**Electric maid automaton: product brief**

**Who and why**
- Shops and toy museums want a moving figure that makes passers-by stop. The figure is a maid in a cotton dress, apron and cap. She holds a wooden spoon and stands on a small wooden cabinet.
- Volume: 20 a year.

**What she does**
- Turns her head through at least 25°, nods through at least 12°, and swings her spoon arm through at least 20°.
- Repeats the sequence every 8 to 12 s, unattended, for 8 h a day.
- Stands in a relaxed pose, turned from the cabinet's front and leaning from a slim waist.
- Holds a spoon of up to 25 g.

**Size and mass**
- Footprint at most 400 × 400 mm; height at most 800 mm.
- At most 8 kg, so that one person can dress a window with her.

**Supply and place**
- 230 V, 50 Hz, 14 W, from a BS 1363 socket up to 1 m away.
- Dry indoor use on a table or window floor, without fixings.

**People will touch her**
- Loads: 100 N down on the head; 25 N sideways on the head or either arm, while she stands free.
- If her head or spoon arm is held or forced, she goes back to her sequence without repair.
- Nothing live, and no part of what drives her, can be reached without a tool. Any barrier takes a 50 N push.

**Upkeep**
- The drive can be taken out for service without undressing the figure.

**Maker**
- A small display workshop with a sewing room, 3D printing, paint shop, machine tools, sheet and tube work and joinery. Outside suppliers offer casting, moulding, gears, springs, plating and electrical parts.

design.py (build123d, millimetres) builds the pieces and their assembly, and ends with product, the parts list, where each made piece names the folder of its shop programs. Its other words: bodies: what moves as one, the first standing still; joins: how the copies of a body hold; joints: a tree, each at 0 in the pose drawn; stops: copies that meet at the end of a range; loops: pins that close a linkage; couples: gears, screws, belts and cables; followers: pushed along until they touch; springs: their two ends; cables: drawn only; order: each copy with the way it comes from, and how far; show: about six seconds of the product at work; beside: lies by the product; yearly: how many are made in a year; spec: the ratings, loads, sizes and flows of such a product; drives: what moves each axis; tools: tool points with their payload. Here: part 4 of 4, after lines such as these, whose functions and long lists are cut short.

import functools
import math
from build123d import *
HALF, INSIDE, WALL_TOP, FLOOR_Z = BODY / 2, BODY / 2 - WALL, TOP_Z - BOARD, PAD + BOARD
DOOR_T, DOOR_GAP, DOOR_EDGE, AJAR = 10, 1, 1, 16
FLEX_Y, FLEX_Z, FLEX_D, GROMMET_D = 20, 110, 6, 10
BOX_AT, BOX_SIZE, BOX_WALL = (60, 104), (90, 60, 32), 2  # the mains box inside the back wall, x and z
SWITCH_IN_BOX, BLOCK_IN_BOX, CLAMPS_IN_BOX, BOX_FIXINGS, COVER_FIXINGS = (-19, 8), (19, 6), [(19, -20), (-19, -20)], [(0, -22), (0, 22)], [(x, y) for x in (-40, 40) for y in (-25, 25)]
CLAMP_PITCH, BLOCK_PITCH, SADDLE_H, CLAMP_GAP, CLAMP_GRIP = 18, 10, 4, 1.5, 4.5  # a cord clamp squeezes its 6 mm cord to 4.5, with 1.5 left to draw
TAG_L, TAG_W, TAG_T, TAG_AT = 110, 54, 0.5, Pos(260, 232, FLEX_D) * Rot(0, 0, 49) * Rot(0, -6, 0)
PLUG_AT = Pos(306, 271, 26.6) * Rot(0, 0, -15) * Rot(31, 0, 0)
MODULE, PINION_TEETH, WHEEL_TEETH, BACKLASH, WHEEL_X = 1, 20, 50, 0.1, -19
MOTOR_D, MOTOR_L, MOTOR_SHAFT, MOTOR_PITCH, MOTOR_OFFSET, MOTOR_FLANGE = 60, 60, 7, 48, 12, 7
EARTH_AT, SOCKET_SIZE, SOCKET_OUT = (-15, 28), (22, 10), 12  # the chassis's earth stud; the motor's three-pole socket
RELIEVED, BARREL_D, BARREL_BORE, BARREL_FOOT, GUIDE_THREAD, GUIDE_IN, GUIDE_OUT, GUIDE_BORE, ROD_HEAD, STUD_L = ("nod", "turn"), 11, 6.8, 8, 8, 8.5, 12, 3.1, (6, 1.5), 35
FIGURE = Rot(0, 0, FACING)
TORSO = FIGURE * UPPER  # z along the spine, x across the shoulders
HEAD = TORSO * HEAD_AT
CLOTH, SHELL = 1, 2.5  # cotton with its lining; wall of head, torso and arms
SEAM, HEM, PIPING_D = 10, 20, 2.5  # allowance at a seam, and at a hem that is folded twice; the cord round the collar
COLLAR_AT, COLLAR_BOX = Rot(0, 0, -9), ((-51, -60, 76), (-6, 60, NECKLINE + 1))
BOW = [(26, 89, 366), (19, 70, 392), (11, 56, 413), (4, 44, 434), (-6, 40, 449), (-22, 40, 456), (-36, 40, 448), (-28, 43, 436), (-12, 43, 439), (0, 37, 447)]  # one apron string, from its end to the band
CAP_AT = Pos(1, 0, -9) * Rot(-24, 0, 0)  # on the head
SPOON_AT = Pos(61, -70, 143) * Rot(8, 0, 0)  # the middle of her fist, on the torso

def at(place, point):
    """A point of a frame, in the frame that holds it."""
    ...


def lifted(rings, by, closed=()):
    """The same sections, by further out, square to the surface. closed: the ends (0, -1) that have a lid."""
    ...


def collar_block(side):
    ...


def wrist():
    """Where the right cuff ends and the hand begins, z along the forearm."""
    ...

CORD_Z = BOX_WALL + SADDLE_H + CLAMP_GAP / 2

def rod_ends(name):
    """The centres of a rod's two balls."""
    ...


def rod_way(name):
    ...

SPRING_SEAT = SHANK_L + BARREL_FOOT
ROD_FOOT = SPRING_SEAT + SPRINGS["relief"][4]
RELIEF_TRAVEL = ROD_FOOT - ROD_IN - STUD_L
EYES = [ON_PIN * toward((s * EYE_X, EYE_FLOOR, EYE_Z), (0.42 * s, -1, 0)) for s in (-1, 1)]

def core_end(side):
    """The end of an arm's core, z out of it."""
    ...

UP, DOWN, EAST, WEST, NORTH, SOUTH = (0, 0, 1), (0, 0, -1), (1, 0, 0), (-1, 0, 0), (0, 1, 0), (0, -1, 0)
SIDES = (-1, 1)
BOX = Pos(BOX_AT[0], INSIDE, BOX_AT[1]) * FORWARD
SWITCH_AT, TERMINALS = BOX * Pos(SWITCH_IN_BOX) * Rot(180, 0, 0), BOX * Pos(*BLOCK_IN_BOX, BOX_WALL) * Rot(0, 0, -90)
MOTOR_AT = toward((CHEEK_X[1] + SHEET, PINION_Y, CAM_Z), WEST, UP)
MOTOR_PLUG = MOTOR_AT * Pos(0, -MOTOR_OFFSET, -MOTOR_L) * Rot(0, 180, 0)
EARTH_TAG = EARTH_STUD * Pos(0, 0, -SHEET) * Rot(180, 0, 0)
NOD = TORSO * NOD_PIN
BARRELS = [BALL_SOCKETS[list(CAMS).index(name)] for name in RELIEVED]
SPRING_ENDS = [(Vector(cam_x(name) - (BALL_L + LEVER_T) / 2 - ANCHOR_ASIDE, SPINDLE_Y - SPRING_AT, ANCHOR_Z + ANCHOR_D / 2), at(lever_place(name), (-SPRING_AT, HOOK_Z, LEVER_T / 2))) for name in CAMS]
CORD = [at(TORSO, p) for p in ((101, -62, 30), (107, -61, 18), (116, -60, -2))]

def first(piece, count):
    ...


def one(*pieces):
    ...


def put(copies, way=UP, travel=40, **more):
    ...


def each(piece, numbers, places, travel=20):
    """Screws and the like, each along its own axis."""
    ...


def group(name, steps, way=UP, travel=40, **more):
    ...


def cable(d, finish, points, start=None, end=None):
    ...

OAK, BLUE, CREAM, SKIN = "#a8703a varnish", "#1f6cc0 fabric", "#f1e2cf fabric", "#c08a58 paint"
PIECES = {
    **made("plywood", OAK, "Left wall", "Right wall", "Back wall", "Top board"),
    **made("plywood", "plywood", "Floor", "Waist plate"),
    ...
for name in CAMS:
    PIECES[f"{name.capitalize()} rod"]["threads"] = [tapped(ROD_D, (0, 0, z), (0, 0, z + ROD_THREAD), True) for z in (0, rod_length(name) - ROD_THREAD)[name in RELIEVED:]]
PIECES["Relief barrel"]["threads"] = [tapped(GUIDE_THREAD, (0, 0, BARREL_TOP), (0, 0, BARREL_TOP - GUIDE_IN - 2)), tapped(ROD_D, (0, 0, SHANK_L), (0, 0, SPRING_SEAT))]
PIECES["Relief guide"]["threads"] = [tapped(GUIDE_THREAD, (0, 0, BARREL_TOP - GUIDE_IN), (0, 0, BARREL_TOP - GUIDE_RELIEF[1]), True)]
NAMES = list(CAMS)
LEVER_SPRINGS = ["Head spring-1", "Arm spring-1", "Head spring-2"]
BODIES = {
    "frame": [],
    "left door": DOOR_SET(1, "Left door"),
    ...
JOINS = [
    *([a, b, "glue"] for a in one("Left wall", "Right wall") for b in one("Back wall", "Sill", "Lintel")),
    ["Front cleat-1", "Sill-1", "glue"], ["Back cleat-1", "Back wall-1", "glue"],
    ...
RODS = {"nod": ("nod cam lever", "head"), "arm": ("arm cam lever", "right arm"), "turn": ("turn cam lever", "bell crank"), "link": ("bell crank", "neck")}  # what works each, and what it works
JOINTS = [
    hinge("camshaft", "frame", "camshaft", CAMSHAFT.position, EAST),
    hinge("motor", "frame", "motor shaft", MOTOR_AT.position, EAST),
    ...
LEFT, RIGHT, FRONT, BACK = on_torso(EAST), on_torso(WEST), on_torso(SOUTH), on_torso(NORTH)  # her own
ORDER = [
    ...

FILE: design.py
    *group("face", [put("Head front-1"), *each("Eye", (1, 2), [NOD * place for place in EYES])], FRONT, 70), put(first("Face screw", 2), BACK), put("Head back-1", BACK, 60), put(first("Head screw", 2), BACK),
    put("Torso front-1", FRONT, 70), put("Torso back-1", BACK, 60), put(first("Torso screw", 4), BACK), put("Bodice front-1", FRONT, 70), put("Bodice back-1", BACK, 60),
    put("Right collar-1", RIGHT, 60), put("Left collar-1", LEFT, 60), put("Button-1", FRONT),

    put("Left arm-1", LEFT), put(first("Arm screw", 2), LEFT), put("Left hand-1", Plane(TORSO * core_end(1)).z_dir, 20), {"put": ["Left sleeve-1"], "along": "Left arm-1"},
    *(put(copy, RIGHT) for copy in one("Right arm", "Clutch spring", "End washer", "End screw")),
    *({"put": [piece], "along": "Right arm-1"} for piece in one("Right sleeve", "Right forearm sleeve", "Right cuff")),
    put("Right hand-1", Plane(TORSO * wrist()).z_dir, 20), put("Spoon-1", Plane(TORSO * SPOON_AT).z_dir, 160), put("Spoon pin-1", Plane(TORSO * SPOON_AT).y_dir, 26),
    put("Wig-1", Plane(HEAD).z_dir, 120), *group("cap", [put("Cap-1"), put("Cap band-1", -Plane(HEAD * CAP_AT).z_dir, 50)], Plane(HEAD).z_dir, 80), put("Bead-1", DOWN, 10),
]

# Supply: 230 V 50 Hz from the plug (3 A fuse) by 3 x 0.75 mm2 flex, through the grommet, into the mains box and through its cord clamp to the terminal block; 0.07 A.
# Motor: live and neutral from the block through both poles of the rear switch, which stops the figure, and by a sheathed 3 x 0.75 mm2 lead with its own clamp to the motor's plug.
# Earth: from the block through that lead to the motor's case, and on to the chassis stud. At both clamps the earth core is twice as long as the others, so that it lets go last.
# No core outside the box is live without its sheath. Rods, post and figure are insulated from the chassis by the nylon ball ends and the wooden top. No brake, encoder, sensor or board.
def in_box(*points):
    return [at(BOX, p) for p in points]


def through_clamp(k):
    """A cord's way up into the box, to where its sheath ends."""
    x, y = CLAMPS_IN_BOX[k]
    return in_box((x, -BOX_SIZE[1] / 2 - 4, CORD_Z), (x, y - 5, CORD_Z), (x, y + 7, CORD_Z))


def piping(side):
    """Along a collar's lower and outer edge, from her chest over the shoulder to her back."""
    (outer, _, foot), (inner, _, _) = COLLAR_BOX
    low, *rings = [ring for ring in lifted(collar_block(side), CLOTH + PIPING_D / 2) if ring[0].Z > foot - 4]
    low = [a + (b - a) * ((foot + 1 - a.Z) / (b.Z - a.Z)) for a, b in zip(low, rings[0])]
    across = lambda ring, x: sorted((a + (b - a) * ((x - a.X) / (b.X - a.X)) for a, b in zip(ring, ring[1:] + ring[:1]) if (a.X - x) * (b.X - x) < 0), key=lambda p: p.Y)
    edge = [across(low, -side * x) for x in range(inner - 1, outer + 2, -10)] + [pair for ring in rings if (pair := across(ring, -side * (outer + 1)))]
    place = TORSO * (COLLAR_AT if side < 0 else COLLAR_AT.inverse())
    return [at(place, p) for p in [front for front, _ in edge] + [back for _, back in reversed(edge)]]


BLOCK_IN, BLOCK_OUT = ([at(TERMINALS, (s * 6, y, 4)) for y in (BLOCK_PITCH, 0, -BLOCK_PITCH)] for s in (1, -1))
FLEX_END, LEAD_END = through_clamp(0)[-1], through_clamp(1)[-1]
LEAD = [at(MOTOR_PLUG, (0, 0, SOCKET_OUT + 5)), at(MOTOR_PLUG, (0, 0, SOCKET_OUT + 14)), (110, 22, 78), (92, 52, 62), (58, 76, 52), (43, 99, 51), *through_clamp(1)]
FLEX = [at(PLUG_AT, (-2, 0, 0)), (260, 296, 16), (211, 309, 10), (177, 307, 10), (155, 335, 14), (165, 378, 22), (192, 405, 32), (240, 404, 42), (292, 388, 50), (330, 376, 48), (353, 380, 28), (334, 404, 8), (288, 440, 3),
        (235, 454, 3), (190, 446, 3), (160, 422, 3), (160, 385, 3), (206, 323, 3), (242, 268, 3), (272, 202, 3), (286, 156, 3), (280, 108, 3), (250, 74, 3), (221, 57, 12), (188, 41, 45), (168, 25, 88),
        (HALF + 6, FLEX_Y, FLEX_Z), (INSIDE + 6, FLEX_Y, FLEX_Z), (INSIDE - 3, FLEX_Y, FLEX_Z), (103, 40, 106), (93, 70, 72), (82, 98, 51), *through_clamp(0)]
CORES = ("#2a5cc8 plastic", "#6aa52a plastic", "#6a4020 plastic")  # neutral, earth, live
TABS = lambda x, y: at(SWITCH_AT, (x, y, -17))
CABLES = [
    cable(FLEX_D, "#e8702a plastic", FLEX),
    cable(FLEX_D, "black plastic", LEAD),
    *(cable(2, CORES[k], [FLEX_END, BLOCK_IN[k] + Vector(0, 0, -4), BLOCK_IN[k]], UP, UP) for k in (0, 2)),
    cable(2, CORES[1], [FLEX_END, *in_box((21, -10, 14), (19, -9, 24), (15, -10, 15), (19, -6, 6.5)), BLOCK_IN[1]], UP, UP),
    *(cable(2, CORES[k], [BLOCK_OUT[k], *in_box((x0, 19, 6), (x0 - 4, 24, z - 8), (0, 20, z)), TABS(x, -3.5)], UP, NORTH) for k, x0, z, x in ((0, 29, 27, -5), (2, 9, 22, 5))),
    *(cable(2, CORES[k], [TABS(x, 3.5), *in_box((x - 19, -2, 23), (x / 2 - 19, -7, 13)), LEAD_END], SOUTH, DOWN) for k, x in ((0, -5), (2, 5))),
    cable(2, CORES[1], [BLOCK_OUT[1], *in_box((19, 19, 6), (16, 21, 14), (8, 12, 22), (-3, -4, 20), (-14, -8, 9)), LEAD_END], UP, DOWN),
    cable(2, CORES[1], [at(MOTOR_AT, (-18, -MOTOR_OFFSET, -MOTOR_L + 1)), (70, 0, 60), (62, -3, 52), (30, -12, 51), (11, EARTH_AT[0], 50), at(EARTH_TAG, (13, 0, 2))], EAST, DOWN),
    cable(1, "#e8dcc0 fabric", [*(at(TAG_AT, (TAG_L / 2 - 9, 0, z)) for z in (-3, TAG_T / 2, 4)), (291, 276, 21)]),  # the tag's string
    cable(1.5, "#4a3028 fabric", CORD),  # the cord at her left cuff
    *(cable(3, CREAM, [at(FIGURE, (s * x, y + 1.5 * (s + 1) * (z > 430) * (x != 0), z)) for x, y, z in BOW]) for s in SIDES),  # the apron strings
    *(cable(PIPING_D, CREAM, piping(s)) for s in SIDES),
]

product = {
    "name": "Electric maid automaton",
    "yearly": 20,
    "pieces": PIECES,
    "bodies": BODIES,
    "joins": JOINS,
    "joints": JOINTS,
    "stops": [{"joint": "left door", "at": -AJAR, "between": ["Strike-1", "Catch-1"]}, {"joint": "right door", "at": 0, "between": ["Strike-2", "Catch-2"]},
              *({"joint": f"{name} relief", "at": travel, "between": [f"{name.capitalize()} rod-1", f"Relief {piece}-{k}"]} for k, name in enumerate(RELIEVED, 1) for travel, piece in ((0, "guide"), (RELIEF_TRAVEL, "stud")))],
    "loops": [{"type": "ball", "between": [f"{name} {'barrel' if name in RELIEVED else 'rod'}", lever], "at": list(rod_ends(name)[0]), "axis": list(rod_way(name))} for name, (lever, _) in RODS.items()],
    "couples": [{"follows": "motor", "drive": "camshaft", "ratio": -WHEEL_TEETH / PINION_TEETH, "between": ["Pinion-1", "Wheel-1"]}],
    "followers": [{"joint": f"{name} cam lever", "between": [f"Roller-{k}", f"{name.capitalize()} cam-1"], "toward": 1} for k, name in enumerate(NAMES, 1)]
                 + [{"joint": f"{name} relief", "between": [f"Relief guide-{k}", f"{name.capitalize()} rod-1"], "toward": -1} for k, name in enumerate(RELIEVED, 1)],
    "springs": [{"copy": copy, "from": ["frame", list(a)], "to": [f"{name} cam lever", list(b)]} for copy, name, (a, b) in zip(LEVER_SPRINGS, NAMES, SPRING_ENDS)]
               + [{"copy": f"Relief spring-{k}", "from": [f"{name} barrel", list(at(place, (0, 0, SPRING_SEAT)))], "to": [f"{name} rod", list(at(place, (0, 0, ROD_FOOT)))]} for k, (name, place) in enumerate(zip(RELIEVED, BARRELS), 1)],
    "drives": [{"joint": "camshaft", "by": ["Motor-1", "Motor shaft-1"], "rated": 0.9, "peak": 0.9, "speed": 36}],  # 0.4 N m x 2.5, less a tenth; a synchronous motor has no overload
    "tools": [{"on": "Right hand-1", "at": list((TORSO * SPOON_AT).position), "payload_kg": 0.025}],
    "beside": ["Tag-1"],
    "cables": CABLES,
    "order": ORDER,
    "show": [{"move": {"camshaft": 360}, "seconds": 10, "steady": True}, {"move": {"left door": 70, "right door": 90}, "seconds": 1}],
    "spec": {"grams": 7100, "volts": 230, "watts": 14,
             "loads": [{"on": "Head back-1", "newtons": 100, "way": list(DOWN)}, {"on": "Head back-1", "newtons": 25, "way": list(FRONT)}, {"on": "Right arm-1", "newtons": 25, "way": list(RIGHT)},
                       {"on": "Left arm-1", "newtons": 25, "way": list(LEFT)}, {"on": "Guard-1", "newtons": 50, "way": list(NORTH)}]},
}
